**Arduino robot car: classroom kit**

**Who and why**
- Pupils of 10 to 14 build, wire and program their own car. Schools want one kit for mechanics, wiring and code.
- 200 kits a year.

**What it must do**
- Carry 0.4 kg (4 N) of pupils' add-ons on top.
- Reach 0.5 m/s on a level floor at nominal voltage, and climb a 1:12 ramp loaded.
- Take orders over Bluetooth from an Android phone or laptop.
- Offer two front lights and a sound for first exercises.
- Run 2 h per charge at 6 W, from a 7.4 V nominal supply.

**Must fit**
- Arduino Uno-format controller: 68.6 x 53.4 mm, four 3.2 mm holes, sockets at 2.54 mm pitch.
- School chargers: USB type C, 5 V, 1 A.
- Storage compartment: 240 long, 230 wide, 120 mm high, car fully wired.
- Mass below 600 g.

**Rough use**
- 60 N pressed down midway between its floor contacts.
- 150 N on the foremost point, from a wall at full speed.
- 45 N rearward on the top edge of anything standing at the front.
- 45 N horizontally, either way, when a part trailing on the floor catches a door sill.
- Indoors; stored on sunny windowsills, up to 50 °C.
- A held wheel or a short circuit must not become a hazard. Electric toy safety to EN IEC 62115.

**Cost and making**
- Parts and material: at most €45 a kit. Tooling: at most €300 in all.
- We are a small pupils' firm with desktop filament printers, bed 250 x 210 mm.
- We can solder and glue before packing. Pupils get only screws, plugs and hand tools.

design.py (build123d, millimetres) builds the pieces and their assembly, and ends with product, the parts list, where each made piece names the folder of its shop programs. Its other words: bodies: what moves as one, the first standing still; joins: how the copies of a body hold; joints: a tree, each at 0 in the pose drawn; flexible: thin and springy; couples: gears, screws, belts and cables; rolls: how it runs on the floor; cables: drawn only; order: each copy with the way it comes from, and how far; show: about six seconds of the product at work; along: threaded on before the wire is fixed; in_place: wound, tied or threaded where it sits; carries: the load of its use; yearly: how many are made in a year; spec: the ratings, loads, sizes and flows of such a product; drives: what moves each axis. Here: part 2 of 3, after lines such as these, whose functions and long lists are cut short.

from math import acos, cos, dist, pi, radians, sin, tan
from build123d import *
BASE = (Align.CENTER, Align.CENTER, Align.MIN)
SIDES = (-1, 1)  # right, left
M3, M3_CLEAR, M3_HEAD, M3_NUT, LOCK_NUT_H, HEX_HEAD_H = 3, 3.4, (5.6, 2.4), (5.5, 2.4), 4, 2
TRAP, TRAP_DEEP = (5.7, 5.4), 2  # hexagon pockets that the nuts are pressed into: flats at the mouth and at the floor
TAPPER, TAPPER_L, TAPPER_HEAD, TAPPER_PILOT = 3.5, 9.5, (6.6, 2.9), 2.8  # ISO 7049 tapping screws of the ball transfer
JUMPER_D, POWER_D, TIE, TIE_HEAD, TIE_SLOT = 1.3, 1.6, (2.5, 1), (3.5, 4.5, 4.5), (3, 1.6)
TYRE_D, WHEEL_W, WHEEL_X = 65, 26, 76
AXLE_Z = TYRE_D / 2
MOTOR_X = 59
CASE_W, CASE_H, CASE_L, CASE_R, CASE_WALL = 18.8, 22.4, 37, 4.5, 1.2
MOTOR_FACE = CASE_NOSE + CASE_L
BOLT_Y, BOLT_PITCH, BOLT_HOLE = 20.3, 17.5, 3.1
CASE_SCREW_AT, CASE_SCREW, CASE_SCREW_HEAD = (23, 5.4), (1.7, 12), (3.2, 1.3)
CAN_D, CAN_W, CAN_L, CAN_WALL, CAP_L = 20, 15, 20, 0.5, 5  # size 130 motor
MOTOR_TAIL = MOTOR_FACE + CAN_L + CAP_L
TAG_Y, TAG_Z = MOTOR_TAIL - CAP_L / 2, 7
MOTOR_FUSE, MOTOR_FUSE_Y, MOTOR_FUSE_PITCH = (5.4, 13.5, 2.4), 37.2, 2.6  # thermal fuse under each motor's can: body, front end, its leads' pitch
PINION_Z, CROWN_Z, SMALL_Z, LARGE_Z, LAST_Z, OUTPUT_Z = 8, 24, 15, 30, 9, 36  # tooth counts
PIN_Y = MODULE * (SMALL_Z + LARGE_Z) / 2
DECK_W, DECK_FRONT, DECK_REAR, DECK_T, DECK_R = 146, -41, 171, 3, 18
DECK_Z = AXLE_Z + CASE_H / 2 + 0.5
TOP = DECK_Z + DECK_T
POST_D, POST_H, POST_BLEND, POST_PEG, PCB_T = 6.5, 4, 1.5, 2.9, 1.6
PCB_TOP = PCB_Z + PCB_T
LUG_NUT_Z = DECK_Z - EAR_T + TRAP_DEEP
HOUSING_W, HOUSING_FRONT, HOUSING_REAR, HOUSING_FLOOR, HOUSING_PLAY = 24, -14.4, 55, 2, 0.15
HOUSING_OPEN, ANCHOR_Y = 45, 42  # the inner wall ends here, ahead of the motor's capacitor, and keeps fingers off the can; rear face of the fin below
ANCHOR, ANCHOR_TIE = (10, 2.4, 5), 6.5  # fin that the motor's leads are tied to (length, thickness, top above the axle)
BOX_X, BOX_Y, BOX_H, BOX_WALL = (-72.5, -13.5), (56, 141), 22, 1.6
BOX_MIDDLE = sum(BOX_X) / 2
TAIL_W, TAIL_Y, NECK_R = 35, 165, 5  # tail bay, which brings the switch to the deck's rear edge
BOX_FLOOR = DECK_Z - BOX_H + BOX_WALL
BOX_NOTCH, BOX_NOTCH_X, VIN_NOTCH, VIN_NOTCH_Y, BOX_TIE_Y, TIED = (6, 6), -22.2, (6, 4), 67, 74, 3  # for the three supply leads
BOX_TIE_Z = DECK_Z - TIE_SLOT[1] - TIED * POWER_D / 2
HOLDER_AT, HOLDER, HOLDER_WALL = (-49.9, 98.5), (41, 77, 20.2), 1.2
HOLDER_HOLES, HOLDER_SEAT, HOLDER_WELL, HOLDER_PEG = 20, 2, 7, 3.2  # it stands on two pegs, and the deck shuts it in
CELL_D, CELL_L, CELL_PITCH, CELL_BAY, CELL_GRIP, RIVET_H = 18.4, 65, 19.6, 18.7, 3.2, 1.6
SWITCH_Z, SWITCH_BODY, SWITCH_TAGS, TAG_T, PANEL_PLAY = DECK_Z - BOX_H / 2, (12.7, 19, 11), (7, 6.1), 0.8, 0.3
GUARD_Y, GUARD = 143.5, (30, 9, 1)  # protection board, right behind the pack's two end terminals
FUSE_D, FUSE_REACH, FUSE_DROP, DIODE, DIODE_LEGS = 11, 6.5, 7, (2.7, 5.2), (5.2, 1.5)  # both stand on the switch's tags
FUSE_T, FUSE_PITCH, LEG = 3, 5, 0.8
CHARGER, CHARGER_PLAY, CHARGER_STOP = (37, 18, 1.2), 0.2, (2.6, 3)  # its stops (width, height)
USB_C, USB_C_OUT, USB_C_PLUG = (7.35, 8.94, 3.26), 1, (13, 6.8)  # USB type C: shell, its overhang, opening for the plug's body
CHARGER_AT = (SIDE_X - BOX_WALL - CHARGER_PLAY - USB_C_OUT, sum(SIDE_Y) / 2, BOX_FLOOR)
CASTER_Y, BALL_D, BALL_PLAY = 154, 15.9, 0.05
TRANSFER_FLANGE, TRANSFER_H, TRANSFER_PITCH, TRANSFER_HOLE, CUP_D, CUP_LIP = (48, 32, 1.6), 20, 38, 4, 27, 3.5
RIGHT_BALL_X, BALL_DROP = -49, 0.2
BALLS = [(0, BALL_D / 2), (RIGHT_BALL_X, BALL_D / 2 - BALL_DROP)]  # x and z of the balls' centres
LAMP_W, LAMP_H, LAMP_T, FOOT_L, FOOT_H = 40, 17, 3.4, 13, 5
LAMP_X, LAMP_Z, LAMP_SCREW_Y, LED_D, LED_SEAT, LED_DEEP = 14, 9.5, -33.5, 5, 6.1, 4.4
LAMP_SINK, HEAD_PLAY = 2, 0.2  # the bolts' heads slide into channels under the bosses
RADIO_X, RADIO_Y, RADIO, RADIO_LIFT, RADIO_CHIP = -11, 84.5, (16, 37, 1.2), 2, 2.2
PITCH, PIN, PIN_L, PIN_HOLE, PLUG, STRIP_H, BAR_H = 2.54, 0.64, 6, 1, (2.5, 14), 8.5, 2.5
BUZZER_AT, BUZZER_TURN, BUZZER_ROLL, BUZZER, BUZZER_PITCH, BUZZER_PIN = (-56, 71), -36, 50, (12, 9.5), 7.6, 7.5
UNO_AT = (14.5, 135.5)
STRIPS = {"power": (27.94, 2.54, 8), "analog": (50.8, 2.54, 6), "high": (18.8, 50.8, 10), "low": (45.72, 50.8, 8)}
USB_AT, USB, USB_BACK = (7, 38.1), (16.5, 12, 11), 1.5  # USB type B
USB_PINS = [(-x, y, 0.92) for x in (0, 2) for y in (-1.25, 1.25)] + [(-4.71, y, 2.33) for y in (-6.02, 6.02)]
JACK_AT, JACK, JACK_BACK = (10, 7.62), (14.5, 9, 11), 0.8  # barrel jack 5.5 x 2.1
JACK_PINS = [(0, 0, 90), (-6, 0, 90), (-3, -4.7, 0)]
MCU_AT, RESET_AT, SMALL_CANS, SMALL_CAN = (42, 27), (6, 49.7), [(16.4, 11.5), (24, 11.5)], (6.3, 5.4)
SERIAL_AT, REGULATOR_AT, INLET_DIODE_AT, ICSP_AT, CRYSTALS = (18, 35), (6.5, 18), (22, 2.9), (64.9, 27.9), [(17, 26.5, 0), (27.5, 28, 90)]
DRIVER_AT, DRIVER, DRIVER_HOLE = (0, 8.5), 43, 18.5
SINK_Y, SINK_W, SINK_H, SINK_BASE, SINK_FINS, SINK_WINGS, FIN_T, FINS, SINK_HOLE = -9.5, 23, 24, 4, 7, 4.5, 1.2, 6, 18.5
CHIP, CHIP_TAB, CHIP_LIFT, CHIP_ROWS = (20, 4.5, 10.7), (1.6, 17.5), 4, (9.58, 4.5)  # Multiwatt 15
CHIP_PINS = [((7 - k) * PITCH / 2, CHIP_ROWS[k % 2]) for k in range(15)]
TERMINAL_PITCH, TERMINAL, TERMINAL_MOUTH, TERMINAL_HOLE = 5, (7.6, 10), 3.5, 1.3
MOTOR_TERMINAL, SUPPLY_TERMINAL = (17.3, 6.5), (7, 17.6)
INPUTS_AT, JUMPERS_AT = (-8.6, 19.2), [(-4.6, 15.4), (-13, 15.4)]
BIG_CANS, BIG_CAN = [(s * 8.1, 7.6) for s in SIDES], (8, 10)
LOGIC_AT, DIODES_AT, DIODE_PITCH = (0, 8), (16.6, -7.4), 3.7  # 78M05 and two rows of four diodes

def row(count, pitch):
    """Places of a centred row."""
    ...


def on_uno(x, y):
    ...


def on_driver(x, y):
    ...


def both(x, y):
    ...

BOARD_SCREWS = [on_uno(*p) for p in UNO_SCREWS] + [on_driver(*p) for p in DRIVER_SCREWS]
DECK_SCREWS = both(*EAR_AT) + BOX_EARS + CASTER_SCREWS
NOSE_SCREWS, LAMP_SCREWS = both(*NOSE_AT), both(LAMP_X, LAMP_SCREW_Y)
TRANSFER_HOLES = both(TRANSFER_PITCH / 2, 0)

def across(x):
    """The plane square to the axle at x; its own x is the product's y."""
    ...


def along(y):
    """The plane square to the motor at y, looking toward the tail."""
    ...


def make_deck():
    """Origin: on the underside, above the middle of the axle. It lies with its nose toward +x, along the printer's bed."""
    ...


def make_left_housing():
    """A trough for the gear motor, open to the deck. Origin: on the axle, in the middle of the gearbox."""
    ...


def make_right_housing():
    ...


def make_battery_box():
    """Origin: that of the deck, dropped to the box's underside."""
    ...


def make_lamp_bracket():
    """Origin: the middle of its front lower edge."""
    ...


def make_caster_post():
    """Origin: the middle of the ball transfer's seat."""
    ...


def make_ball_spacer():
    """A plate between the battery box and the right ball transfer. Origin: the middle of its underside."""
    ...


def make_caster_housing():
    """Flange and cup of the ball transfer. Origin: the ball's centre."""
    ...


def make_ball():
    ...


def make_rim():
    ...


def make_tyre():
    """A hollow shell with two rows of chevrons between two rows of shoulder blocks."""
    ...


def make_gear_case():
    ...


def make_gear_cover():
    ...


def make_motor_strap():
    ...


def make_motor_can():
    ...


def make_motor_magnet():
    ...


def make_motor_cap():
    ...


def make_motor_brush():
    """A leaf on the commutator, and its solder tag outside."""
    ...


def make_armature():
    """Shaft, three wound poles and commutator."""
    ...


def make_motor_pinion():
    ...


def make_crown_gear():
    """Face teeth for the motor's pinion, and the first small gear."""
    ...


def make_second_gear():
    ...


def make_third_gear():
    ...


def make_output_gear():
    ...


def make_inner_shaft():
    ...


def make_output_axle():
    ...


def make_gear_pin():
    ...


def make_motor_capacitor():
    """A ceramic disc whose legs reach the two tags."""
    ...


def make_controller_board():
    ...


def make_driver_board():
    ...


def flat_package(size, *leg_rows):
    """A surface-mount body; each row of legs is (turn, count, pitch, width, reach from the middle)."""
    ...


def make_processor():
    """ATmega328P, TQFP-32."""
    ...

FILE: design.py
def make_serial_chip():
    """CH340G, SO-16."""
    return flat_package((9.9, 3.9, 1.6), *[(turn, 8, PITCH / 2, 0.4, 3) for turn in (90, 270)])


def make_controller_regulator():
    """AMS1117, SOT-223."""
    return flat_package((3.5, 6.5, 1.7), (0, 3, 2.3, 0.7, 3.5), (180, 1, 0, 3, 3.5))


def make_driver_regulator():
    """78M05, TO-252."""
    return flat_package((6.5, 6.1, 2.3), (270, 2, 4.6, 0.8, 5.8), (90, 1, 0, 5.3, 4.1))


def sma_diode():
    return flat_package((4.3, 2.6, 2.2), *[(turn, 1, 0, 1.5, 2.6) for turn in (0, 180)])


def make_inlet_diode():
    return sma_diode()


def make_clamp_diode():
    return sma_diode()


def make_crystal():
    """HC-49 can."""
    with BuildPart() as crystal:
        with BuildSketch():
            SlotOverall(10.3, 3.8)
        extrude(amount=3.5)
        fillet(crystal.edges().group_by(Axis.Z)[-1], 0.5)
        Box(11.4, 4.7, 0.7, align=BASE)
    return crystal.part


def make_reset_button():
    with BuildPart() as button:
        Box(6, 6, 3.5, align=BASE)
        Cylinder(1.75, 5, align=BASE)
    return button.part


def sink_section():
    """Base with six fins toward the nose; the outer two run on past the chip. Origin: the chip's seat."""
    with BuildSketch() as section:
        Rectangle(SINK_W, SINK_BASE, align=(Align.CENTER, Align.MAX))
        with Locations([(x, 0) for x in row(FINS, (SINK_W - FIN_T) / (FINS - 1))]):
            Rectangle(FIN_T, SINK_BASE + SINK_FINS, align=(Align.CENTER, Align.MAX))
        with Locations(both((SINK_W - FIN_T) / 2, 0)):
            Rectangle(FIN_T, SINK_WINGS, align=(Align.CENTER, Align.MIN))
        fillet(section.vertices(), 0.4)
    return section.sketch


def make_heat_sink():
    section = sink_section()
    with BuildPart() as sink:
        extrude(section, amount=SINK_H)
        with Locations(along(0) * Pos(0, SINK_HOLE)):
            Hole(M3 / 2, SINK_BASE + 0.5)
    return sink.part


def legs(places, diameter):
    """Solder legs through the board."""
    with BuildPart() as pins:
        with Locations([(x, y, -PCB_T - 1) for x, y in places]):
            Cylinder(diameter / 2, PCB_T + 1, align=BASE)
    return pins.part


def make_bridge_chip():
    back = (Align.CENTER, Align.MIN, Align.MIN)
    with BuildPart() as chip:
        with Locations((0, 0, CHIP_LIFT)):
            Box(*CHIP, align=back)
            Box(CHIP[0], *CHIP_TAB, align=back)
        chamfer(chip.edges().filter_by(Axis.Y).group_by(Axis.Z)[-1], 2.5)
        with Locations(along(CHIP_TAB[0]) * Pos(0, SINK_HOLE)):
            Hole(1.85, CHIP_TAB[0])
        for x, y in CHIP_PINS:
            with Locations((x, y, -PCB_T - 1)):
                Box(0.7, 0.5, PCB_T + 1 + CHIP_LIFT - 1, align=BASE)
            with Locations((x, CHIP[1] - 1.5, CHIP_LIFT - 1.5)):
                Box(0.7, y + 1.75 - CHIP[1], 0.5, align=back)
                Box(0.7, 0.5, 1.5, align=back)
    return chip.part


def terminal_block(ways):
    """Screw terminal at 5 mm pitch, its mouths toward +y."""
    depth, height = TERMINAL
    places = [(x, 0) for x in row(ways, TERMINAL_PITCH)]
    pins = legs(places, 1)
    with BuildPart() as block:
        with BuildSketch(across(0)):
            Polygon((-depth / 2, 0), (depth / 2, 0), (depth / 2, 6.5), (2.4, height), (-2.6, height), (-depth / 2, 7.5), align=None)
        extrude(amount=ways * TERMINAL_PITCH / 2, both=True)
        with Locations([(x, y, height) for x, y in places]):
            Hole(1.8, 1.5)
            Box(0.6, 3, 4.4, mode=Mode.SUBTRACT)
        with Locations([(x, depth / 2, TERMINAL_MOUTH) for x, _ in places]):
            Box(3.2, 10, 3.6, mode=Mode.SUBTRACT)
        add(pins)
    return block.part


def make_motor_terminal():
    return terminal_block(2)


def make_supply_terminal():
    return terminal_block(3)


def pin_header(ways, rows=1):
    places = [(x, y) for x in row(ways, PITCH) for y in row(rows, PITCH)]
    with BuildPart() as header:
        Box(ways * PITCH, rows * PLUG[0], BAR_H, align=BASE)
        with Locations([(x, y, -PCB_T - 1) for x, y in places]):
            Cylinder(PIN / 2, PCB_T + 1 + BAR_H + PIN_L, align=BASE)
    return header.part


def make_input_header():
    return pin_header(4)


def make_programming_header():
    return pin_header(2, 3)


def make_enable_jumper():
    """Two pins with the cap that links them."""
    pins = pin_header(2)
    with BuildPart() as jumper:
        add(pins)
        with Locations((0, 0, BAR_H)):
            Box(2 * PITCH - 0.2, PLUG[0] - 0.2, PIN_L + 0.2, align=BASE)
    return jumper.part


def socket_strip(ways):
    """Origin: under its first socket."""
    places = [(k * PITCH, 0) for k in range(ways)]
    pins = legs(places, PIN)
    with BuildPart() as strip:
        with Locations(((ways - 1) * PITCH / 2, 0)):
            Box(ways * PITCH, PLUG[0], STRIP_H, align=BASE)
        with Locations([(x, y, STRIP_H) for x, y in places]):
            CounterSinkHole(PIN / 2, 0.8, PIN_L + 0.5, 90)
        add(pins)
    return strip.part


def make_socket_strip_6():
    return socket_strip(6)


def make_socket_strip_8():
    return socket_strip(8)


def make_socket_strip_10():
    return socket_strip(10)


def make_usb_socket():
    length, width, height = USB
    pins = [legs([(x, y)], d * 0.7) for x, y, d in USB_PINS]
    with BuildPart() as socket:
        with Locations((USB_BACK, 0)):
            Box(*USB, align=(Align.MAX, Align.CENTER, Align.MIN))
        fillet(socket.edges().filter_by(Axis.X).group_by(Axis.Z)[-1], 0.6)
        with BuildSketch(across(USB_BACK - length)) as mouth:
            with Locations((0, height / 2)):
                Rectangle(8.45, 7.8)
                chamfer(mouth.vertices().group_by(Axis.Y)[-1], 1.4)
                Rectangle(5.6, 3.2, mode=Mode.SUBTRACT)
        extrude(amount=9, mode=Mode.SUBTRACT)
        add(pins)
    return socket.part


def make_barrel_jack():
    length, width, height = JACK
    centre, mouth = height - width / 2, JACK_BACK - length
    with BuildPart() as jack:
        with Locations((mouth, 0)):
            Box(3.5, width, height, align=(Align.MIN, Align.CENTER, Align.MIN))
            Box(length, width, centre, align=(Align.MIN, Align.CENTER, Align.MIN))
        with Locations(across(mouth) * Pos(0, centre)):
            Cylinder(width / 2 - 0.4, length, align=BASE)
            Cylinder(3.15, 10, align=BASE, mode=Mode.SUBTRACT)
            Cylinder(1, 10, align=BASE)
        for x, y, turn in JACK_PINS:
            with Locations((x, y, -PCB_T - 1)):
                Box(2.2, 0.5, PCB_T + 5, rotation=(0, 0, turn), align=BASE)
    return jack.part


def can_capacitor(diameter, height):
    with BuildPart() as can:
        Cylinder(diameter / 2, height, align=BASE)
        fillet(can.edges().sort_by(Axis.Z)[-1], 0.5)
        Box(diameter + 0.3, diameter + 0.3, 1, align=BASE)
    return can.part


def make_bulk_capacitor():
    return can_capacitor(*BIG_CAN)


def make_filter_capacitor():
    return can_capacitor(*SMALL_CAN)


def make_radio():
    """Carrier, radio module and angled header. Origin: under the header's end."""
    width, length, thick = RADIO
    front = (Align.CENTER, Align.MIN, Align.MIN)
    with BuildPart() as radio:
        Box(*RADIO, align=front)
        with Locations((0, 0, thick)):
            Box(6 * PITCH, BAR_H, BAR_H, align=front)
        with Locations((0, length - 27, thick)):
            Box(13, 27, 1, align=front)
            with Locations((0, 0.5), (0, 10), (0, 20)):
                Box(8, 6, RADIO_CHIP, align=front)
        with Locations([along(-PIN_L) * Pos(x, thick + BAR_H / 2) for x in row(6, PITCH)]):
            Cylinder(PIN / 2, PIN_L, align=BASE)
    return radio.part


def plug_shell():
    with BuildPart() as shell:
        Box(PLUG[0], PLUG[0], PLUG[1], align=BASE)
        with Locations((0, 0, PLUG[1])):
            Hole(0.8, 2)
        with Locations((0, PLUG[0] / 2, 6)):  # window of the contact's latch
            Box(1.4, 0.6, 3, mode=Mode.SUBTRACT)
    return shell.part


def make_pin_plug():
    shell = plug_shell()
    with BuildPart() as plug:
        add(shell)
        with Locations((0, 0, -PIN_L)):
            Cylinder(PIN / 2, PIN_L, align=BASE)
    return plug.part


def make_socket_plug():
    shell = plug_shell()
    with BuildPart() as plug:
        add(shell)
        Cylinder(PIN / 2, PIN_L + 0.5, align=BASE, mode=Mode.SUBTRACT)
    return plug.part


def make_buzzer():
    """Origin: the middle of its back; the pins point along +z."""
    with BuildPart() as buzzer:
        with Locations((0, 0, -BUZZER[1])):
            Cylinder(BUZZER[0] / 2, BUZZER[1], align=BASE)
        fillet(buzzer.edges().filter_by(GeomType.CIRCLE), 0.4)
        with Locations((0, 0, -BUZZER[1])):
            Cylinder(1.1, 2, align=BASE, mode=Mode.SUBTRACT)
        with Locations(both(BUZZER_PITCH / 2, 0)):
            Cylinder(PIN / 2, BUZZER_PIN, align=BASE)
    return buzzer.part


def make_led():
    with BuildPart() as led:
        Cylinder(LED_D / 2, 8.6, align=BASE)
        fillet(led.edges().sort_by(Axis.Z)[-1], LED_D / 2 - 0.05)
        Cylinder(2.9, 1, align=BASE)
        with Locations([(x, 0, -4) for x in row(2, PITCH)]):
            Box(0.5, 0.5, 4, align=BASE)
    return led.part


# ---------------------------------------------------------------- supply


def make_cell():
    with BuildPart() as cell:
        Cylinder(CELL_D / 2, CELL_L - 1.2, align=BASE)
        chamfer(cell.edges().filter_by(GeomType.CIRCLE), 0.4)
        Cylinder(3.3, CELL_L, align=BASE)
    return cell.part


def make_cell_holder():
    """Holder for two 18650 cells; its cradles reach over their middles."""
    width, length, height = HOLDER
    centre = HOLDER_WALL + CELL_D / 2
    with BuildPart() as holder:
        Box(*HOLDER, align=BASE)
        with Locations([along(0) * Pos(x, centre) for x in row(2, CELL_PITCH)]):
            Cylinder(1, length, mode=Mode.SUBTRACT)
            with Locations((0, (CELL_BAY - CELL_D) / 2)):
                Cylinder(CELL_BAY / 2, length - 2 * HOLDER_WALL, mode=Mode.SUBTRACT)
        with Locations((0, 0, centre + CELL_GRIP)):
            Box(width, length - 2 * HOLDER_WALL, height, align=BASE, mode=Mode.SUBTRACT)
        with Locations([(0, s * HOLDER_HOLES, height) for s in SIDES]):
            CounterBoreHole(M3_CLEAR / 2, HOLDER_WELL / 2, height - HOLDER_SEAT, height)
    return holder.part


def make_holder_rivet():
    """The plus contact. Origin: on the holder's end wall, inside."""
    with BuildPart() as rivet:
        Cylinder(3, RIVET_H, align=BASE)
        with Locations((0, 0, -HOLDER_WALL - 0.4)):
            Cylinder(1, HOLDER_WALL + 0.4, align=BASE)
            Cylinder(2, 0.4, align=BASE)
    return rivet.part


def make_holder_spring():
    """The minus contact: a conical coil, 12 long when free, on its rivet."""
    rivet, fitted = make_holder_rivet(), HOLDER[1] - 2 * HOLDER_WALL - RIVET_H - CELL_L
    with BuildPart() as spring:
        Cone(4.5, 3, fitted, align=BASE)
        with Locations((0, 0, 0.6)):
            Cone(3.8, 2.4, fitted - 0.6, align=BASE, mode=Mode.SUBTRACT)
        add(rivet)
    return spring.part


def make_switch():
    width, length, depth = SWITCH_BODY
    with BuildPart() as switch:
        Box(21, 15, 2, align=BASE)
        with Locations((0, 0, -depth)):
            Box(length, width, depth, align=BASE)
        with Locations([(x, 0, -depth - SWITCH_TAGS[1]) for x in row(2, SWITCH_TAGS[0])]):
            Box(TAG_T, 4.8, SWITCH_TAGS[1], align=BASE)
        with BuildSketch(Plane.XZ):
            Polygon((-8.3, 2), (8.3, 2), (8.3, 5.1), (0, 3.1), (-8.3, 3.1), align=None)
        extrude(amount=5, both=True)
    return switch.part


def make_charger_board():
    """With its coil and its charge controller. Origin: under the middle of the edge that carries the socket."""
    length, _, thick = CHARGER
    with BuildPart() as board:
        Box(*CHARGER, align=(Align.MAX, Align.CENTER, Align.MIN))
        with Locations((-length / 2, 4, thick)):
            Box(6, 6, 3, align=BASE)
        with Locations((-length / 2, -4, thick)):
            Box(5, 4, 1.5, align=BASE)
    return board.part


def make_charging_socket():
    """USB type C. Origin: under the middle of its mouth."""
    length, width, height = USB_C
    with BuildPart() as inlet:
        with BuildSketch(across(0)):
            with Locations((0, height / 2)):
                SlotOverall(width, height)
        extrude(amount=-length)
        with BuildSketch(across(0)):
            with Locations((0, height / 2)):
                SlotOverall(8.34, 2.56)
                Rectangle(6.7, 0.7, mode=Mode.SUBTRACT)
        extrude(amount=-6.2, mode=Mode.SUBTRACT)
    return inlet.part


def cable_tie(wall, lead_d, leads=2):
    """Drawn tight round a bar of the wall and the leads. Origin: on the wall's face, the leads on its +x side, running along z."""
    inside = (wall + lead_d, leads * lead_d)
    with BuildPart() as tie:
        with BuildSketch():
            with Locations(((lead_d - wall) / 2, 0)):
                RectangleRounded(inside[0] + 2 * TIE[1], inside[1] + 2 * TIE[1], TIE[1])
                Rectangle(*inside, mode=Mode.SUBTRACT)
        extrude(amount=TIE[0] / 2, both=True)
        with Locations((-wall, 0)):
            Box(*TIE_HEAD, align=(Align.MAX, Align.CENTER, Align.CENTER))
    return tie.part


def make_motor_tie():
    return cable_tie(ANCHOR[1], JUMPER_D)


def make_supply_tie():
    return cable_tie(BOX_WALL, POWER_D, TIED)


def make_protection_board():
    with BuildPart() as board:
        Box(*GUARD, align=BASE)
        with Locations([(x, 0, GUARD[2]) for x in row(3, 6.5)]):
            Box(4.5, 4, 1.3, align=BASE)
    return board.part


def make_fuse():
    """A resettable disc with two legs toward +y, their ends bent down."""
    with BuildPart() as fuse:
        Cylinder(FUSE_D / 2, FUSE_T)
        fillet(fuse.edges().filter_by(GeomType.CIRCLE), 1.2)
        with Locations(both(FUSE_PITCH / 2, FUSE_REACH)):
            Box(LEG, FUSE_REACH, LEG, align=(Align.CENTER, Align.MAX, Align.CENTER))
            Box(LEG, LEG, FUSE_DROP, align=(Align.CENTER, Align.MAX, Align.MAX))
    return fuse.part


def make_motor_fuse():
    """A bimetal contact in an insulating case; its two leads leave the rear end. Origin: its front end, on the face that feels the heat."""
    with BuildPart() as fuse:
        Box(*MOTOR_FUSE, align=(Align.CENTER, Align.MIN, Align.MAX))
        fillet(fuse.edges().filter_by(Axis.Y), 0.4)
    return fuse.part


def make_supply_diode():
    """DO-41, its cathode upward. Origin: the end of its anode's leg."""
    with BuildPart() as diode:
        Box(LEG, LEG, DIODE[1] + sum(DIODE_LEGS), align=BASE)
        with Locations((0, 0, DIODE_LEGS[0])):
            Cylinder(DIODE[0] / 2, DIODE[1], align=BASE)
    return diode.part


# ---------------------------------------------------------------- standard parts


def pan_screw(diameter, length, head):
    with BuildPart() as screw:
        Cylinder(head[0] / 2, head[1], align=BASE)
        fillet(screw.edges().sort_by(Axis.Z)[-1], head[1] * 0.55)
        with Locations((0, 0, head[1])):
            for turn in (0, 90):
                Box(head[0] * 0.52, head[0] * 0.13, head[1], rotation=(0, 0, turn), mode=Mode.SUBTRACT)
        with Locations((0, 0, -length)):
            Cylinder(diameter / 2, length, align=BASE)
        chamfer(screw.edges().sort_by(Axis.Z)[0], diameter * 0.12)
    return screw.part


def make_screw_m3x6():
    return pan_screw(M3, 6, M3_HEAD)


def make_screw_m3x12():
    return pan_screw(M3, 12, M3_HEAD)


def make_screw_m3x16():
    return pan_screw(M3, 16, M3_HEAD)


def make_screw_m3x30():
    return pan_screw(M3, 30, M3_HEAD)


def make_tapping_screw():
    return pan_screw(TAPPER, TAPPER_L, TAPPER_HEAD)


def make_lamp_bolt():
    length = 16
    with BuildPart() as bolt:
        with BuildSketch():
            RegularPolygon(M3_NUT[0] / 2, 6, major_radius=False)
        extrude(amount=HEX_HEAD_H)
        with Locations((0, 0, -length)):
            Cylinder(M3 / 2, length, align=BASE)
        chamfer(bolt.edges().sort_by(Axis.Z)[0], M3 * 0.12)
    return bolt.part


def make_case_screw():
    return pan_screw(*CASE_SCREW, CASE_SCREW_HEAD)


def make_lock_nut():
    with BuildPart() as nut:
        Cylinder(2.6, LOCK_NUT_H, align=BASE)
        fillet(nut.edges().sort_by(Axis.Z)[-1], 0.5)
        with BuildSketch():
            RegularPolygon(M3_NUT[0] / 2, 6, major_radius=False)
        extrude(amount=M3_NUT[1])
        Cylinder(M3 / 2, LOCK_NUT_H, align=BASE, mode=Mode.SUBTRACT)
    return nut.part


# ---------------------------------------------------------------- places

GEAR_MOTORS = [Location((s * MOTOR_X, 0, AXLE_Z), (0, 90 - 90 * s, 0)) for s in SIDES]
ON_PIN = Pos(0, PIN_Y, 0)
WHEELS = [at * across(WHEEL_X - MOTOR_X).location for at in GEAR_MOTORS]
UNO = Location((*UNO_AT, PCB_TOP), (0, 0, -90))
ON_DRIVER = Pos(*DRIVER_AT, PCB_TOP)
CELL_Z = BOX_FLOOR + HOLDER_WALL + CELL_D / 2
CELLS = [Location((HOLDER_AT[0] + s * CELL_PITCH / 2, HOLDER_AT[1], CELL_Z), (-90 * s, 0, 0)) for s in SIDES]  # +z toward the plus end
HOLDER_END = HOLDER[1] / 2 - HOLDER_WALL
RADIO_PIN_Z = TOP + RADIO_LIFT + RADIO[2] + BAR_H / 2
BUZZER_PLACE = Location((*BUZZER_AT, TOP + BUZZER[0] / 2), (0, 0, BUZZER_TURN)) * across(0).location * Rot(0, 0, BUZZER_ROLL)
LAMP_BACK = DECK_FRONT + LED_DEEP
TAG_X, TAG_ROOT = [BOX_MIDDLE + x for x in row(2, SWITCH_TAGS[0])], TAIL_Y - SWITCH_BODY[2]  # the switch's input and output
FUSE_AT = (TAG_X[0] - (TAG_T + LEG + FUSE_PITCH) / 2, TAG_ROOT - 1.5 - FUSE_REACH, SWITCH_Z + FUSE_DROP - 1)
DIODE_AT = (TAG_X[1] + (TAG_T + LEG) / 2, TAG_ROOT - 4.5, SWITCH_Z - 2)
MOTOR_TAG_X = MOTOR_X - CAN_W / 2 - 0.3
MOTOR_FUSE_Z = AXLE_Z - CAN_D / 2


def socket(strip, number):
    x, y, _ = STRIPS[strip]
    return on_uno(x + number * PITCH, y)


UNO_PINS = {"5V": socket("power", 4), "GND1": socket("power", 5), "GND2": socket("power", 6), "VIN": socket("power", 7), "GND3": socket("high", 3),
            **{f"D{n}": socket("low", 7 - n) for n in (0, 1, 2, 7)}, **{f"D{n}": socket("high", 17 - n) for n in range(8, 13)}}
INPUT_PINS = [on_driver(INPUTS_AT[0] + x, INPUTS_AT[1]) for x in row(4, PITCH)]
RADIO_PINS = [RADIO_X + x for x in row(4, PITCH)]
BUZZER_PLUGS = [BUZZER_PLACE * Pos(x, 0, BUZZER_PIN - PIN_L - 0.5) for x in row(2, BUZZER_PITCH)]
MOTOR_BOLTS = [at * across(HOUSING_W / 2).location * Pos(BOLT_Y, z) for at in GEAR_MOTORS for z in row(2, BOLT_PITCH)]
CHIP_SCREW = ON_DRIVER * along(SINK_Y + CHIP_TAB[0]).location * Pos(0, SINK_HOLE)
MOTOR_TIE_X = MOTOR_X - HOUSING_W / 2 - ANCHOR_TIE
FLIP = Rot(180, 0, 0)

if __name__ == "__main__":
    rim, tyre, led, cell = make_rim(), make_tyre(), make_led(), make_cell()
    m3x12, m3x16, m3x30, lamp_bolt = make_screw_m3x12(), make_screw_m3x16(), make_screw_m3x30(), make_lamp_bolt()
    lock_nut, motor_tie, motor_fuse = make_lock_nut(), make_motor_tie(), make_motor_fuse()
    caster_housing, ball = make_caster_housing(), make_ball()
    tapper, case_screw, crystal, clamp_diode = make_tapping_screw(), make_case_screw(), make_crystal(), make_clamp_diode()
    case, cover, strap, capacitor = make_gear_case(), make_gear_cover(), make_motor_strap(), make_motor_capacitor()
    can, magnet, cap, brush, armature, pinion = make_motor_can(), make_motor_magnet(), make_motor_cap(), make_motor_brush(), make_armature(), make_motor_pinion()
    crown, second, third, output = make_crown_gear(), make_second_gear(), make_third_gear(), make_output_gear()
    inner_shaft, axle, gear_pin = make_inner_shaft(), make_output_axle(), make_gear_pin()
    strip_8, motor_terminal, jumper, pin_plug, socket_plug = make_socket_strip_8(), make_motor_terminal(), make_enable_jumper(), make_pin_plug(), make_socket_plug()
    bulk, filter_can, rivet, spring = make_bulk_capacitor(), make_filter_capacitor(), make_holder_rivet(), make_holder_spring()
    assembly = Compound(children=[
        Location((0, 0, DECK_Z), (0, 0, -90)) * make_deck(),  # Deck-1
        Location((-MOTOR_X, 0, AXLE_Z)) * make_right_housing(),  # Right housing-1
        Location((MOTOR_X, 0, AXLE_Z)) * make_left_housing(),  # Left housing-1
        Location((0, 0, DECK_Z - BOX_H)) * make_battery_box(),  # Battery box-1
        Location((0, DECK_FRONT, TOP)) * make_lamp_bracket(),  # Lamp bracket-1
        Location((0, CASTER_Y, TRANSFER_H)) * make_caster_post(),  # Caster post-1
        Location((RIGHT_BALL_X, CASTER_Y, TRANSFER_H - BALL_DROP)) * make_ball_spacer(),  # Ball spacer-1
        *[Pos(x, CASTER_Y, z) * caster_housing for x, z in BALLS],  # Caster housing
        *[Pos(x, CASTER_Y, z) * ball for x, z in BALLS],  # Ball
        *[at * rim for at in WHEELS],  # Rim
        *[at * tyre for at in WHEELS],  # Tyre
        *[at * case for at in GEAR_MOTORS],  # Gear case
        *[at * cover for at in GEAR_MOTORS],  # Gear cover
        *[at * across(CASE_W / 2 - CASE_SCREW_HEAD[1]).location * Pos(CASE_SCREW_AT[0], s * CASE_SCREW_AT[1]) * case_screw for at in GEAR_MOTORS for s in SIDES],  # Case screw
        *[at * strap for at in GEAR_MOTORS],  # Motor strap
        *[at * can for at in GEAR_MOTORS],  # Motor can
        *[at * Rot(0, turn, 0) * magnet for at in GEAR_MOTORS for turn in (0, 180)],  # Motor magnet
        *[at * cap for at in GEAR_MOTORS],  # Motor cap
        *[at * Location((0, TAG_Y, 0), (turn, 0, 0)) * brush for at in GEAR_MOTORS for turn in (0, 180)],  # Motor brush
        *[at * armature for at in GEAR_MOTORS],  # Armature
        *[at * pinion for at in GEAR_MOTORS],  # Motor pinion
        *[at * ON_PIN * gear_pin for at in GEAR_MOTORS],  # Gear pin
        *[at * ON_PIN * crown for at in GEAR_MOTORS],  # Crown gear
        *[at * second for at in GEAR_MOTORS],  # Second gear
        *[at * ON_PIN * third for at in GEAR_MOTORS],  # Third gear
        *[at * output for at in GEAR_MOTORS],  # Output gear
        *[at * axle for at in GEAR_MOTORS],  # Output axle
        *[at * inner_shaft for at in GEAR_MOTORS],  # Inner shaft
        *[at * capacitor for at in GEAR_MOTORS],  # Motor capacitor
        *[Pos(s * MOTOR_X, MOTOR_FUSE_Y, MOTOR_FUSE_Z) * motor_fuse for s in SIDES],  # Motor fuse
        UNO * Pos(0, 0, -PCB_T) * make_controller_board(),  # Controller board-1
        UNO * Pos(*USB_AT) * make_usb_socket(),  # USB socket-1
        UNO * Pos(*JACK_AT) * make_barrel_jack(),  # Barrel jack-1
        UNO * Pos(*STRIPS["analog"][:2]) * make_socket_strip_6(),  # Socket strip 6-1
        *[UNO * Pos(*STRIPS[name][:2]) * strip_8 for name in ("power", "low")],  # Socket strip 8
        UNO * Pos(*STRIPS["high"][:2]) * make_socket_strip_10(),  # Socket strip 10-1
        *[UNO * Pos(*at) * filter_can for at in SMALL_CANS],  # Filter capacitor
        UNO * Pos(*MCU_AT) * make_processor(),  # Processor-1
        UNO * Pos(*SERIAL_AT) * make_serial_chip(),  # Serial chip-1
        UNO * Pos(*REGULATOR_AT) * make_controller_regulator(),  # Controller regulator-1
        UNO * Pos(*INLET_DIODE_AT) * make_inlet_diode(),  # Inlet diode-1
        *[UNO * Location((x, y, 0), (0, 0, turn)) * crystal for x, y, turn in CRYSTALS],  # Crystal
        UNO * Pos(*RESET_AT) * make_reset_button(),  # Reset button-1
        UNO * Pos(*ICSP_AT) * make_programming_header(),  # Programming header-1
        ON_DRIVER * Pos(0, 0, -PCB_T) * make_driver_board(),  # Driver board-1
        ON_DRIVER * Pos(0, SINK_Y) * make_bridge_chip(),  # Bridge chip-1
        ON_DRIVER * Pos(0, SINK_Y) * make_heat_sink(),  # Heat sink-1
        *[ON_DRIVER * Location((s * MOTOR_TERMINAL[0], MOTOR_TERMINAL[1], 0), (0, 0, -90 * s)) * motor_terminal for s in SIDES],  # Motor terminal
        ON_DRIVER * Pos(*SUPPLY_TERMINAL) * make_supply_terminal(),  # Supply terminal-1
        ON_DRIVER * Pos(*INPUTS_AT) * make_input_header(),  # Input header-1
        *[ON_DRIVER * Pos(*at) * jumper for at in JUMPERS_AT],  # Enable jumper
        *[ON_DRIVER * Pos(*at) * bulk for at in BIG_CANS],  # Bulk capacitor
        ON_DRIVER * Pos(*LOGIC_AT) * make_driver_regulator(),  # Driver regulator-1
        *[ON_DRIVER * Pos(x, y + d) * clamp_diode for x, y in both(*DIODES_AT) for d in row(4, DIODE_PITCH)],  # Clamp diode
        CHIP_SCREW * make_screw_m3x6(),  # Screw M3x6-1
        Location((RADIO_X, RADIO_Y, TOP + RADIO_LIFT)) * make_radio(),  # Radio-1
        BUZZER_PLACE * make_buzzer(),  # Buzzer-1
        *[Location((s * LAMP_X, LAMP_BACK, TOP + LAMP_Z), (90, 0, 0)) * led for s in SIDES],  # LED
        *[Pos(x, y, PCB_TOP + STRIP_H) * pin_plug for x, y in UNO_PINS.values()],  # Pin plug
        *[Pos(x, y, PCB_TOP + BAR_H) * socket_plug for x, y in INPUT_PINS],  # Socket plug
        *[Location((x, RADIO_Y, RADIO_PIN_Z), (90, 0, 0)) * socket_plug for x in RADIO_PINS],  # Socket plug
        *[at * socket_plug for at in BUZZER_PLUGS],  # Socket plug
        Location((*HOLDER_AT, BOX_FLOOR)) * make_cell_holder(),  # Cell holder-1
        *[at * Location((0, 0, HOLDER_END), (180, 0, 0)) * rivet for at in CELLS],  # Holder rivet
        *[at * Pos(0, 0, -HOLDER_END) * spring for at in CELLS],  # Holder spring
        *[at * Pos(0, 0, HOLDER_END - RIVET_H - CELL_L) * cell for at in CELLS],  # Cell
        Location((BOX_MIDDLE, TAIL_Y, SWITCH_Z), (-90, 0, 0)) * make_switch(),  # Switch-1
        Location((BOX_MIDDLE, GUARD_Y, BOX_FLOOR)) * make_protection_board(),  # Protection board-1
        Location(FUSE_AT) * make_fuse(),  # Fuse-1
        Location(DIODE_AT) * make_supply_diode(),  # Supply diode-1
        Location(CHARGER_AT) * make_charger_board(),  # Charger board-1
        Location(CHARGER_AT) * Pos(USB_C_OUT, 0, CHARGER[2]) * make_charging_socket(),  # Charging socket-1
        along(BOX_TIE_Y).location * Pos(BOX_WALL - BOX_X[1], BOX_TIE_Z) * make_supply_tie(),  # Supply tie-1
        *[across(s * MOTOR_TIE_X).location * Pos(ANCHOR_Y, AXLE_Z) * motor_tie for s in SIDES],  # Motor tie
        *[Pos(x, y, TOP) * m3x12 for x, y in DECK_SCREWS],  # Screw M3x12
        *[Pos(x, y, PCB_TOP) * m3x12 for x, y in BOARD_SCREWS],  # Screw M3x12
        *[Pos(x, y, TOP) * m3x16 for x, y in NOSE_SCREWS],  # Screw M3x16
        *[Location((x, y, TOP + FOOT_H - LAMP_SINK), (0, 0, 30)) * lamp_bolt for x, y in LAMP_SCREWS],  # Lamp bolt
        *[at * m3x30 for at in MOTOR_BOLTS],  # Screw M3x30
        *[Pos(at + x, CASTER_Y + y, z - BALL_D / 2 + TRANSFER_H - TRANSFER_FLANGE[2]) * FLIP * tapper for at, z in BALLS for x, y in TRANSFER_HOLES],  # Tapping screw
        *[Pos(x, y, LUG_NUT_Z) * FLIP * lock_nut for x, y in DECK_SCREWS + NOSE_SCREWS],  # Lock nut
        *[Pos(x, y, DECK_Z + TRAP_DEEP) * FLIP * lock_nut for x, y in BOARD_SCREWS],  # Lock nut
        *[Pos(x, y, DECK_Z) * FLIP * lock_nut for x, y in LAMP_SCREWS],  # Lock nut
        *[at * Pos(0, 0, -HOUSING_W) * FLIP * lock_nut for at in MOTOR_BOLTS],  # Lock nut
    ])


# ---------------------------------------------------------------- wiring

UP, DOWN, AHEAD, ASTERN, LEFT = (0, 0, 1), (0, 0, -1), (0, -1, 0), (0, 1, 0), (1, 0, 0)
PLUG_TOP, MOUTH_Z = PCB_TOP + STRIP_H + PLUG[1], PCB_TOP + TERMINAL_MOUTH


def lead(colour, *points, d=JUMPER_D):
    """A lead through (x, y, z) or (x, y, z, direction); without one, it runs smoothly from neighbour to neighbour."""
    spots, through = [Vector(*p[:3]) for p in points], []
    for k, (point, spot) in enumerate(zip(points, spots)):
        way = Vector(*point[3]) if len(point) > 3 else (spot - spots[k - 1]).normalized() + (spots[k + 1] - spot).normalized()
        through.append(["chassis", [round(v, 2) for v in spot], [round(v, 3) for v in way.normalized()]])
    return {"d": d, "finish": f"{colour} plastic", "through": through}


def under_deck(near, middle, far):
    """Down the right hole, across under the deck and up the left hole."""
    return [(*near, DECK_Z + 1, DOWN), (0, *middle, LEFT), (*far, DECK_Z + 1, UP)]


def into_uno(pin):
    return (*UNO_PINS[pin], PLUG_TOP, DOWN)


def supply_way(number):
    """Mouth of the supply terminal: 0 is 5 V, 1 ground, 2 the battery's plus."""
    x, y = on_driver(SUPPLY_TERMINAL[0] + row(3, TERMINAL_PITCH)[number], SUPPLY_TERMINAL[1])
    return x, y + 1, MOUTH_Z


def control_lead(k, colour):
    x, y = INPUT_PINS[k]
    step = k * 1.4
    return lead(colour, (x, y, PCB_TOP + BAR_H + PLUG[1], UP), (-16.5 + step, 38, 77, (-0.4, 1, -0.1)), *under_deck((-24 + step, 50), (48 + step, 29), (24.6 + step, 50)),
                (26.5 + step, 53, 76 + k), (37 + step, 69, 88 + 2.6 * k, (0.65, 0.75, 0)), into_uno(f"D{11 - k}"))


def radio_lead(k, colour, over, pin):
    step = k * 1.4
    return lead(colour, (RADIO_PINS[k], RADIO_Y - PLUG[1], RADIO_PIN_Z, AHEAD), (-22.5 + 1.7 * k, 60.5, 54, (-0.7, -0.7, 0)),
                *under_deck((-27.5 + step, 53.5), (52 + step, 35), (20 + step, 53.3)), *over, into_uno(pin))


def fuse_end(side, leg):
    """Where a motor fuse's inner (-1) or outer (1) lead leaves it."""
    return side * (MOTOR_X + leg * MOTOR_FUSE_PITCH / 2), MOTOR_FUSE_Y + MOTOR_FUSE[1], MOTOR_FUSE_Z - MOTOR_FUSE[2] / 2, ASTERN


def fuse_lead(side):
    """From a motor's fuse, round the end cap, onto its lower tag."""
    x, z = side * (MOTOR_TAG_X - 0.6), AXLE_Z - TAG_Z + 0.6
    return lead("black", fuse_end(side, -1), (side * 56.7, 53.7, 22), (side * 54.2, 55, 23.7), (side * 51.6, 53.8, 25.4), (x, MOTOR_TAIL, z, AHEAD), (x, TAG_Y, z, AHEAD))


def motor_lead(side, k, colour):
    """From a motor's upper tag (0) or its fuse (1), through its tie, up through the nearer hole, into the driver's terminal on that side."""
    x, y = on_driver(side * MOTOR_TERMINAL[0], MOTOR_TERMINAL[1] - (k - 0.5) * TERMINAL_PITCH)
    fuse = [fuse_end(side, 1), (side * 55.5, 55.2, 21, (-side, 0, 0)), (side * 48.5, 51, 24), (side * 45.5, 46, 30)]
    start = fuse if k else [(side * MOTOR_TAG_X, TAG_Y, AXLE_Z + TAG_Z, (-side, 0, 0))]
    return lead(colour, *start, (side * MOTOR_TIE_X, ANCHOR_Y + JUMPER_D / 2, AXLE_Z + (0.5 - k) * JUMPER_D, (-side, 0, 0)), (side * (27.8 - 1.8 * k), 45, DECK_Z + 1, UP),
                (side * 28.5, 33 - 6 * k, 59 - 5 * k, AHEAD), (x + side, y, MOUTH_Z, (-side, 0, 0)))


def buzzer_end(k):
    return (*(BUZZER_PLUGS[k] * Pos(0, 0, PLUG[1])).position, (cos(radians(BUZZER_TURN)), sin(radians(BUZZER_TURN)), 0))


def led_leg(side, leg, way):
    return side * LAMP_X + leg * PITCH / 2, LAMP_BACK + 4, TOP + LAMP_Z, way

def supply_tied(k):
    """Out of the tail bay, high over the charger and through the tie on the box's inner wall: 0 is the uppermost lead."""
    z = BOX_TIE_Z - row(TIED, POWER_D)[k]
    return [(*NECK, z, INTO_BOX), (-21, 118, z, AHEAD), (BOX_X[1] - BOX_WALL - POWER_D / 2, BOX_TIE_Y, z, AHEAD)]


def guard_pad(x, edge, way):
    """A pad of the protection board, on its front edge (-1), its middle line (0) or its rear edge (1)."""
    return x, GUARD_Y + edge * (GUARD[1] / 2 - 1.2), BOX_FLOOR + GUARD[2], way


def charger_pad(side):
    """The charger's output: plus (1) or minus (-1)."""
    return CHARGER_AT[0] - CHARGER[0] + 3, CHARGER_AT[1] + side * CHARGER[1] / 3, CHARGER_AT[2] + CHARGER[2], DOWN


CELL_X = [HOLDER_AT[0] + x for x in row(2, CELL_PITCH)]
CELL_FRONT, CELL_REAR = (HOLDER_AT[1] + s * (HOLDER[1] / 2 + 1.2) for s in SIDES)
NECK, INTO_BOX = (-26.5, 139.6), (0.6, -0.8, 0)
FUSE_FOOT = (FUSE_AT[0] - FUSE_PITCH / 2, FUSE_AT[1] + FUSE_REACH - LEG / 2, FUSE_AT[2] - FUSE_DROP)

# Rails
#   7.4 V, 3 A: two 18650 cells -> protection board -> resettable fuse -> rocker switch -> driver's supply terminal.
#               The pack's plus and minus each drop straight onto their own pad, 15 apart or more; neither passes another terminal.
#               The switch, at the tail's edge, is the stop: it cuts both drives and the controller.
#   7.1 V, 0.3 A: switch -> Schottky diode -> controller's VIN. The diode keeps the controller's jack and USB from feeding the cells and the motors.
#   8.4 V, 0.5 A: any USB type C supply, 5 V 1 A -> charger board (constant current, then constant voltage) -> fuse -> protection board -> cells.
#               It charges with the switch off, and its socket is dead when nothing is plugged in.
#   5 V, 0.05 A: the driver's 78M05 -> the L298N's logic.
#   5 V, 0.2 A: the controller's AMS1117 -> ATmega328P, CH340G, radio.
# Loads
#   Right motor, 1.2 A stalled: L298N OUT3 and OUT4 (2 A), red and black leads through the right hole; IN3, IN4 from D10, D11.
#   Left motor, 1.2 A stalled: L298N OUT1 and OUT2 (2 A), red and black leads through the left hole; IN1, IN2 from D8, D9.
#   Each motor has a resettable thermal fuse in series, on its can: it opens at 60 C, whatever the cells' charge, and closes again as the motor cools.
#   Radio, 40 mA: 5 V, ground, D0 and D1; it shares the port with USB, so D0 is unplugged to load a program.
#   Buzzer, 25 mA: D12 and ground.  Lamps, 12 mA each: D7 and D2, back to the driver's ground.
#   There are no brakes, encoders or sensors.
cables = [
    lead("black", (CELL_X[0], CELL_REAR, CELL_Z, (0.5, 0, -0.85)), guard_pad(CELL_X[0] + 4, -1, DOWN), d=POWER_D),
    lead("red", (CELL_X[1], CELL_REAR, CELL_Z, DOWN), guard_pad(CELL_X[1], -1, DOWN), d=POWER_D),
    lead("blue", (CELL_X[0], CELL_FRONT, CELL_Z, LEFT), (CELL_X[1], CELL_FRONT, CELL_Z, LEFT), d=POWER_D),
    lead("blue", (CELL_X[1], CELL_FRONT, CELL_Z, LEFT), (-31, CELL_FRONT - 0.2, CELL_Z - 1, LEFT), (-26.5, 63.5, 32, ASTERN), (-27.8, 110, 30, ASTERN),
         (-27.8, 136, 30.5, (-0.15, 1, 0)), guard_pad(-31, 0, (0, 0.3, -1))),
    lead("red", guard_pad(FUSE_FOOT[0], 1, UP), (*FUSE_FOOT, (0, 0.6, 0.8)), d=POWER_D),
    lead("red", (TAG_X[0], TAG_ROOT - SWITCH_TAGS[1], SWITCH_Z + 1, AHEAD), (-41.5, 143.4, 34.5, LEFT), (-33, 143, 35.5, LEFT), (*NECK, 35, INTO_BOX), (-23, 130, 33, AHEAD), charger_pad(1)),
    lead("black", guard_pad(-32.5, 1, UP), (*NECK, 32.5, INTO_BOX), (-25.8, 122, 32.5, AHEAD), charger_pad(-1)),
    lead("red", (TAG_X[1] + TAG_T / 2, TAG_ROOT - 1.6, SWITCH_Z + 1, (1, 0, 0.4)), (-31, 148, 39, (0.5, -0.8, 0.3)), *supply_tied(1),
         (BOX_NOTCH_X - 0.3, 58.5, 39.5, AHEAD), (-21, 52.8, 46, UP), (-15, 50, 56), (-5, 42, 59), (7, 38, 59), (*supply_way(2), AHEAD), d=POWER_D),
    lead("black", guard_pad(-35.5, 1, UP), (-34.5, 146.3, 33, (0.3, -0.2, 1)), *supply_tied(2), (BOX_NOTCH_X + 1.7, 58.5, 39.5, AHEAD),
         (-19.2, 52.8, 45, UP), (-10, 48, 53), (1, 40, 54.5), (*supply_way(1), AHEAD), d=POWER_D),
    lead("#e8603c", (*DIODE_AT[:2], DIODE_AT[2] + DIODE[1] + sum(DIODE_LEGS) - 0.5, (0.8, -0.6, 0)), *supply_tied(0), (BOX_X[1], VIN_NOTCH_Y - 1.8, 42, (0.75, -0.65, 0)),
         (8, 57, 39.5, (0.9, -0.4, -0.1)), (19, 49.8, DECK_Z + 1, UP), (19, 45, 57), (25, 40.5, 66), (36, 49, 74), (38, 63, 79), (29, 80, 82), into_uno("VIN")),
    lead("black", (*supply_way(1), ASTERN), (13, 42, 58), (18, 58, 66), (21, 76, 81), (19, 86, 83), into_uno("GND2")),
    *[motor_lead(side, k, colour) for side in SIDES for k, colour in enumerate(("red", "black"))],
    *[fuse_lead(side) for side in SIDES],
    *[control_lead(k, colour) for k, colour in enumerate(("#6a4a9c", "#3a62b8", "grey", "white"))],
    radio_lead(0, "yellow", [(22, 53.5, 76), (40, 62, 87, (1, 0.45, 0))], "D1"),
    radio_lead(1, "orange", [(24, 54, 72), (44, 62, 85, (1, 0.35, 0))], "D0"),
    radio_lead(2, "#5a3a28", [(23.5, 58, 68), (22, 80, 80, (-0.2, 1, 0.1))], "GND1"),
    radio_lead(3, "#d8483c", [(25.5, 58, 72), (23, 84, 83, (-0.25, 1, 0))], "5V"),
    lead("white", buzzer_end(1), (-35, 53, 55), *under_deck((-28.6, 47.6), (44, 26), (26.6, 46.8)), (31.5, 50, 70), (47, 78, 85, (0.55, 0.85, 0)), into_uno("D12")),
    lead("black", buzzer_end(0), (-34.5, 53.5, 51.5), *under_deck((-28.6, 50), (46, 24.5), (28.2, 47.8)), (33, 51, 68), (48, 84, 82, (0.55, 0.85, 0)), into_uno("GND3")),
    lead("#1c9080", led_leg(-1, -1, ASTERN), (-21.5, -17, 59.5), (-24.5, 5, 61), (-23.5, 28, 61.5),
         *under_deck((-22.6, 46.4), (44.5, 36), (22.6, 46.8)), (27.5, 46.5, 66), (50, 68, 82, (0.7, 0.7, 0)), into_uno("D7")),
    lead("#e8603c", led_leg(1, -1, ASTERN), (3, -22, 55), (-14, -15.5, 57.5), (-19.5, 1, 63), (-20.5, 25, 65),
         *under_deck((-20.6, 46.4), (46, 37), (20.6, 46.8)), (25.5, 45.5, 65), (47, 58, 83, (0.8, 0.5, 0)), into_uno("D2")),
    lead("black", led_leg(-1, 1, ASTERN), (-4, -25.5, 53, LEFT), (7, -25.5, 53, LEFT), led_leg(1, 1, AHEAD)),
    lead("black", led_leg(1, 1, ASTERN), (12, -16, TOP + 1.2, ASTERN), (12.8, 30, TOP + 1.2, ASTERN), (10.5, 36, 52.4, (-0.65, 0, 0.75)), (*supply_way(1), AHEAD)),
]

# ---------------------------------------------------------------- product

BLUE, YELLOW, BLACK = "#1858d0 plastic", "#e8c020 plastic", "black plastic"
GEAR_MOTOR = "TT gear motor, gearbox 48:1, 6 V 1.2 A 200 rpm"
CELL_HOLDER = "holder for 2 x 18650 with spring contacts"
WHEEL = "wheel 65 x 26 for the TT motor, with its rubber tyre"
CONTROLLER = "Arduino Uno R3 clone, ATmega328P with bootloader and CH340G, 7 to 12 V"
DRIVER_MODULE = "L298N dual bridge module with heat sink, 2 A a channel"
CHARGER_MODULE = "2S lithium charger module, USB type C 5 V 1 A in, 8.4 V 0.5 A out"
BALL_TRANSFER = "ball transfer unit CY-15A, steel ball on recirculating support balls, 100 N"
SIDE_NAMES = {1: "right", 2: "left"}


def copies(piece, first, last):
    return [f"{piece}-{k}" for k in range(first, last + 1)]


def printed(folder):
    return {"folder": folder, "material": "PETG", "finish": BLUE}


def bought(name, finish, material, grams):
    return {"bought": name, "finish": finish, "material": material, "grams": grams}


def standard(name):
    return {"bought": name, "finish": "zinc steel"}


MOTOR_PARTS = {  # finish, material, grams, copies in one gear motor
    "Gear case": (YELLOW, "ABS", 3.3, 1), "Gear cover": (YELLOW, "ABS", 2.6, 1), "Case screw": ("zinc steel", "steel", 0.3, 2),
    "Motor strap": ("clear", "PVC", 0.5, 1), "Motor can": ("zinc steel", "steel", 5.5, 1), "Motor magnet": ("dark grey plastic", "ferrite", 2.1, 2),
    "Motor cap": (BLACK, "PA6", 0.8, 1), "Motor brush": ("brass", "brass", 0.1, 2), "Armature": ("copper", "steel", 8, 1), "Motor pinion": ("white plastic", "acetal (POM)", 0.1, 1),
    "Gear pin": ("steel", "steel", 0.4, 1), "Crown gear": ("white plastic", "acetal (POM)", 0.6, 1),
    "Second gear": ("white plastic", "acetal (POM)", 0.7, 1), "Third gear": ("white plastic", "acetal (POM)", 0.5, 1),
    "Output gear": ("white plastic", "acetal (POM)", 1.1, 1), "Output axle": ("steel", "steel", 0.7, 1), "Inner shaft": ("white plastic", "acetal (POM)", 0.4, 1),
}
CONTROLLER_PARTS = {
    "Controller board": ("#1c3468 plastic", "FR4", 11.5, 1), "USB socket": ("nickel", "steel", 3.5, 1), "Barrel jack": (BLACK, "PBT-GF30", 1.5, 1),
    "Socket strip 6": (BLACK, "PBT-GF30", 0.6, 1), "Socket strip 8": (BLACK, "PBT-GF30", 0.8, 2), "Socket strip 10": (BLACK, "PBT-GF30", 1, 1),
    "Filter capacitor": ("aluminium", "aluminium", 0.3, 2), "Processor": (BLACK, "epoxy", 0.2, 1), "Serial chip": (BLACK, "epoxy", 0.2, 1),
    "Controller regulator": (BLACK, "epoxy", 0.1, 1), "Inlet diode": (BLACK, "epoxy", 0.1, 1), "Crystal": ("nickel", "steel", 0.5, 2),
    "Reset button": ("#c06058 plastic", "PA6", 0.3, 1), "Programming header": (BLACK, "PBT-GF30", 0.4, 1),
}
DRIVER_PARTS = {
    "Driver board": ("#a82828 plastic", "FR4", 5.5, 1), "Bridge chip": (BLACK, "epoxy", 5, 1), "Heat sink": ("black anodised", "aluminium 6063-T6", 10, 1),
    "Screw M3x6": ("zinc steel", "steel", 0.7, 1), "Motor terminal": ("#2878e0 plastic", "PA6", 1.6, 2), "Supply terminal": ("#2878e0 plastic", "PA6", 2.4, 1),
    "Input header": (BLACK, "PBT-GF30", 0.3, 1), "Enable jumper": (BLACK, "PBT-GF30", 0.2, 2), "Bulk capacitor": ("aluminium", "aluminium", 0.8, 2),
    "Driver regulator": (BLACK, "epoxy", 0.3, 1), "Clamp diode": (BLACK, "epoxy", 0.1, 8),
}
TRAPPED = {  # the lock nuts that are pressed into each printed piece
    "Right housing-1": (1, 7, 15, 16), "Left housing-1": (2, 8, 17, 18), "Battery box-1": (3, 4), "Caster post-1": (5, 6), "Deck-1": (9, 10, 11, 12),
}
PLUGGED = ["Socket strip 8-1"] * 4 + ["Socket strip 10-1"] + ["Socket strip 8-2"] * 4 + ["Socket strip 10-1"] * 5


def gear_train(n):
    """Hinges of one side, from the wheel back to the rotor: name, place, axis."""
    side, x = SIDE_NAMES[n], SIDES[n - 1] * MOTOR_X
    return [(f"{side} wheel", (x, 0, AXLE_Z), LEFT), (f"{side} third gear", (x, PIN_Y, AXLE_Z), LEFT), (f"{side} second gear", (x, 0, AXLE_Z), LEFT),
            (f"{side} crown gear", (x, PIN_Y, AXLE_Z), LEFT), (f"{side} rotor", (x, MOTOR_FACE, AXLE_Z), ASTERN)]


def meshes(n):
    names, gears = [name for name, _, _ in gear_train(n)], [f"{piece}-{n}" for piece in ("Output gear", "Third gear", "Second gear", "Crown gear", "Motor pinion")]
    ratios = (-OUTPUT_Z / LAST_Z, -LARGE_Z / SMALL_Z, -LARGE_Z / SMALL_Z, SIDES[n - 1] * CROWN_Z / PINION_Z)
    return [{"follows": names[k + 1], "drive": names[k], "ratio": ratio, "between": [gears[k + 1], gears[k]]} for k, ratio in enumerate(ratios)]


def put(names, way, travel):
    return {"put": [names] if isinstance(names, str) else names, "from": list(way), "travel": travel}


def unit(parts, n=1):
    """The copies that make up the n-th of a bought unit."""
    return [c for piece, (*_, count) in parts.items() for c in copies(piece, count * (n - 1) + 1, count * n)]


def nuts(host):
    return [f"Lock nut-{k}" for k in TRAPPED[host]]


def drive_steps(n):
    side, housing = SIDES[n - 1], f"{SIDE_NAMES[n].capitalize()} housing-1"
    return {"group": f"{SIDE_NAMES[n]} drive", "steps": [
        {"put": unit(MOTOR_PARTS, n)},
        put(f"Motor capacitor-{n}", (-side, 0, 0), 15),
        put(f"Motor fuse-{n}", DOWN, 15),
        put(housing, DOWN, 30),
        put(nuts(housing)[:2], DOWN, 10),
        put(nuts(housing)[2:], (-side, 0, 0), 10),
        put(copies("Screw M3x30", 2 * n - 1, 2 * n), (side, 0, 0), 35),
        {"put": [f"Motor tie-{n}"], "in_place": "tied"}]}


product = {
    "name": "Two-wheeled Arduino robot car",
    "yearly": 200,
    "pieces": {
        "Deck": printed("deck"), "Right housing": printed("right_housing"), "Left housing": printed("left_housing"), "Battery box": printed("battery_box"),
        "Lamp bracket": printed("lamp_bracket"), "Caster post": printed("caster_post"), "Ball spacer": printed("ball_spacer"),
        "Rim": bought(WHEEL, YELLOW, "ABS", 19), "Tyre": bought(WHEEL, "black rubber", "rubber NR", 21),
        "Caster housing": bought(BALL_TRANSFER, "zinc steel", "steel", 20.5), "Ball": bought(BALL_TRANSFER, "chrome", "steel", 16.5),
        **{piece: bought(GEAR_MOTOR, *look[:3]) for piece, look in MOTOR_PARTS.items()},
        **{piece: bought(CONTROLLER, *look[:3]) for piece, look in CONTROLLER_PARTS.items()},
        **{piece: bought(DRIVER_MODULE, *look[:3]) for piece, look in DRIVER_PARTS.items()},
        "Motor capacitor": bought("ceramic capacitor 100 nF 50 V", "#c87828 plastic", "ceramic", 0.2),
        "Motor fuse": bought("resettable thermal fuse TB02, bimetal, opens at 60 C, 2 A", BLACK, "PBT-GF30", 0.3),
        "Radio": bought("HC-05 Bluetooth module 5 V 40 mA, with level shifter", "#4a6068 paint", "FR4", 3.5),
        "Buzzer": bought("active buzzer 5 V 25 mA, 12 x 9.5", BLACK, "PBT-GF30", 1.6),
        "LED": bought("yellow LED 5 mm, 5 V 12 mA with built-in resistor", "#b0a830 plastic", "epoxy", 0.3),
        "Pin plug": bought("jumper lead plug with pin, 2.54 mm", BLACK, "PA6", 0.2),
        "Socket plug": bought("jumper lead plug with socket, 2.54 mm", BLACK, "PA6", 0.2),
        "Cell holder": bought(CELL_HOLDER, BLACK, "PP", 12),
        "Holder rivet": bought(CELL_HOLDER, "nickel", "brass", 0.3),
        "Holder spring": {**bought(CELL_HOLDER, "nickel", "spring steel", 0.6), "flexible": True},
        "Cell": {"bought": "CELL 18650", "finish": "#58a878 plastic", "grams": 45},
        "Switch": {"bought": "SWITCH rocker", "finish": BLACK},
        "Protection board": bought("2S lithium protection board 7.4 V 4 A with thermistor", "green paint", "FR4", 1.5),
        "Charger board": bought(CHARGER_MODULE, "green paint", "FR4", 3.5), "Charging socket": bought(CHARGER_MODULE, "nickel", "steel", 0.8),
        "Supply diode": bought("Schottky diode 1N5819, 1 A 40 V", BLACK, "epoxy", 0.3),
        **{piece: bought("cable tie 2.5 mm, cut off", BLACK, "PA6", 0.1) for piece in ("Motor tie", "Supply tie")},
        "Fuse": bought("resettable fuse 3 A 16 V", "#d8a820 plastic", "epoxy", 0.6),
        **{f"Screw M3x{length}": standard(f"ISO7045 M3x{length}") for length in (12, 16, 30)},
        "Lamp bolt": standard("ISO4017 M3x16"), "Tapping screw": standard("TAPPING 3.5x9.5"), "Lock nut": standard("ISO10511 M3"),
    },
    "bodies": {
        "chassis": ["Deck-1"],
        **{name: [f"{piece}-{n}" for piece in pieces] for n in SIDE_NAMES for (name, _, _), pieces in zip(gear_train(n), (
            ("Rim", "Tyre", "Output gear", "Output axle", "Inner shaft"), ("Third gear",), ("Second gear",), ("Crown gear",), ("Armature", "Motor pinion")))},
        "tail ball": ["Ball-1"],
        "right ball": ["Ball-2"],
    },
    "joins": [
        *[[f"Rim-{n}", f"Output gear-{n}", "press"] for n in SIDE_NAMES],
        *[[nut, host, "press"] for host in TRAPPED for nut in nuts(host)],
        *[[f"Motor capacitor-{n}", brush, "solder"] for n in SIDE_NAMES for brush in copies("Motor brush", 2 * n - 1, 2 * n)],
        *[[f"Motor fuse-{n}", f"Motor can-{n}", "glue"] for n in SIDE_NAMES],  # bedded in heat-conducting silicone, neutral cure
        # The plugs hold by their sprung contacts
        *[[plug, strip, "press"] for plug, strip in zip(copies("Pin plug", 1, 14), PLUGGED)],
        *[[plug, host, "press"] for plug, host in zip(copies("Socket plug", 1, 10), ["Input header-1"] * 4 + ["Radio-1"] * 4 + ["Buzzer-1"] * 2)],
        *[[led, "Lamp bracket-1", "glue"] for led in copies("LED", 1, 2)],
        *[[cell, "Cell holder-1", "snap"] for cell in copies("Cell", 1, 2)],
        *[[f"Motor tie-{n}", f"{side.capitalize()} housing-1", "tie"] for n, side in SIDE_NAMES.items()], ["Supply tie-1", "Battery box-1", "tie"],
        ["Radio-1", "Deck-1", "snap"], ["Switch-1", "Battery box-1", "snap"], ["Fuse-1", "Switch-1", "solder"], ["Supply diode-1", "Switch-1", "solder"],
        ["Buzzer-1", "Deck-1", "rests"],  # its two leads keep it on the deck
        ["Protection board-1", "Battery box-1", "glue"], ["Charger board-1", "Battery box-1", "glue"],  # double-sided tape
    ],
    "joints": [
        *[{"name": name, "type": "hinge", "on": "chassis", "moves": name, "at": list(at), "axis": list(axis)} for n in SIDE_NAMES for name, at, axis in gear_train(n)],
        *[{"name": name, "type": "ball", "on": "chassis", "moves": name, "at": [x, CASTER_Y, z], "axis": list(LEFT)} for name, (x, z) in zip(("tail ball", "right ball"), BALLS)],
    ],
    "couples": [mesh for n in SIDE_NAMES for mesh in meshes(n)],
    # Peak: stalled, with fresh cells. With the full load, rolling takes 0.006 N m and a ramp of 1 in 12 takes 0.019.
    "drives": [{"joint": f"{side} wheel", "by": [f"Motor can-{n}", f"Armature-{n}"], "rated": 0.03, "peak": 0.078, "speed": 1200, "brake": False} for n, side in SIDE_NAMES.items()],
    "rolls": {"along": list(AHEAD), "wheels": [[f"{side} wheel", f"Tyre-{n}"] for n, side in SIDE_NAMES.items()] + [["tail ball.turn", "Ball-1"], ["right ball.turn", "Ball-2"]]},
    "carries": [{"on": ["Deck-1"], "newtons": 4}],
    "cables": cables,
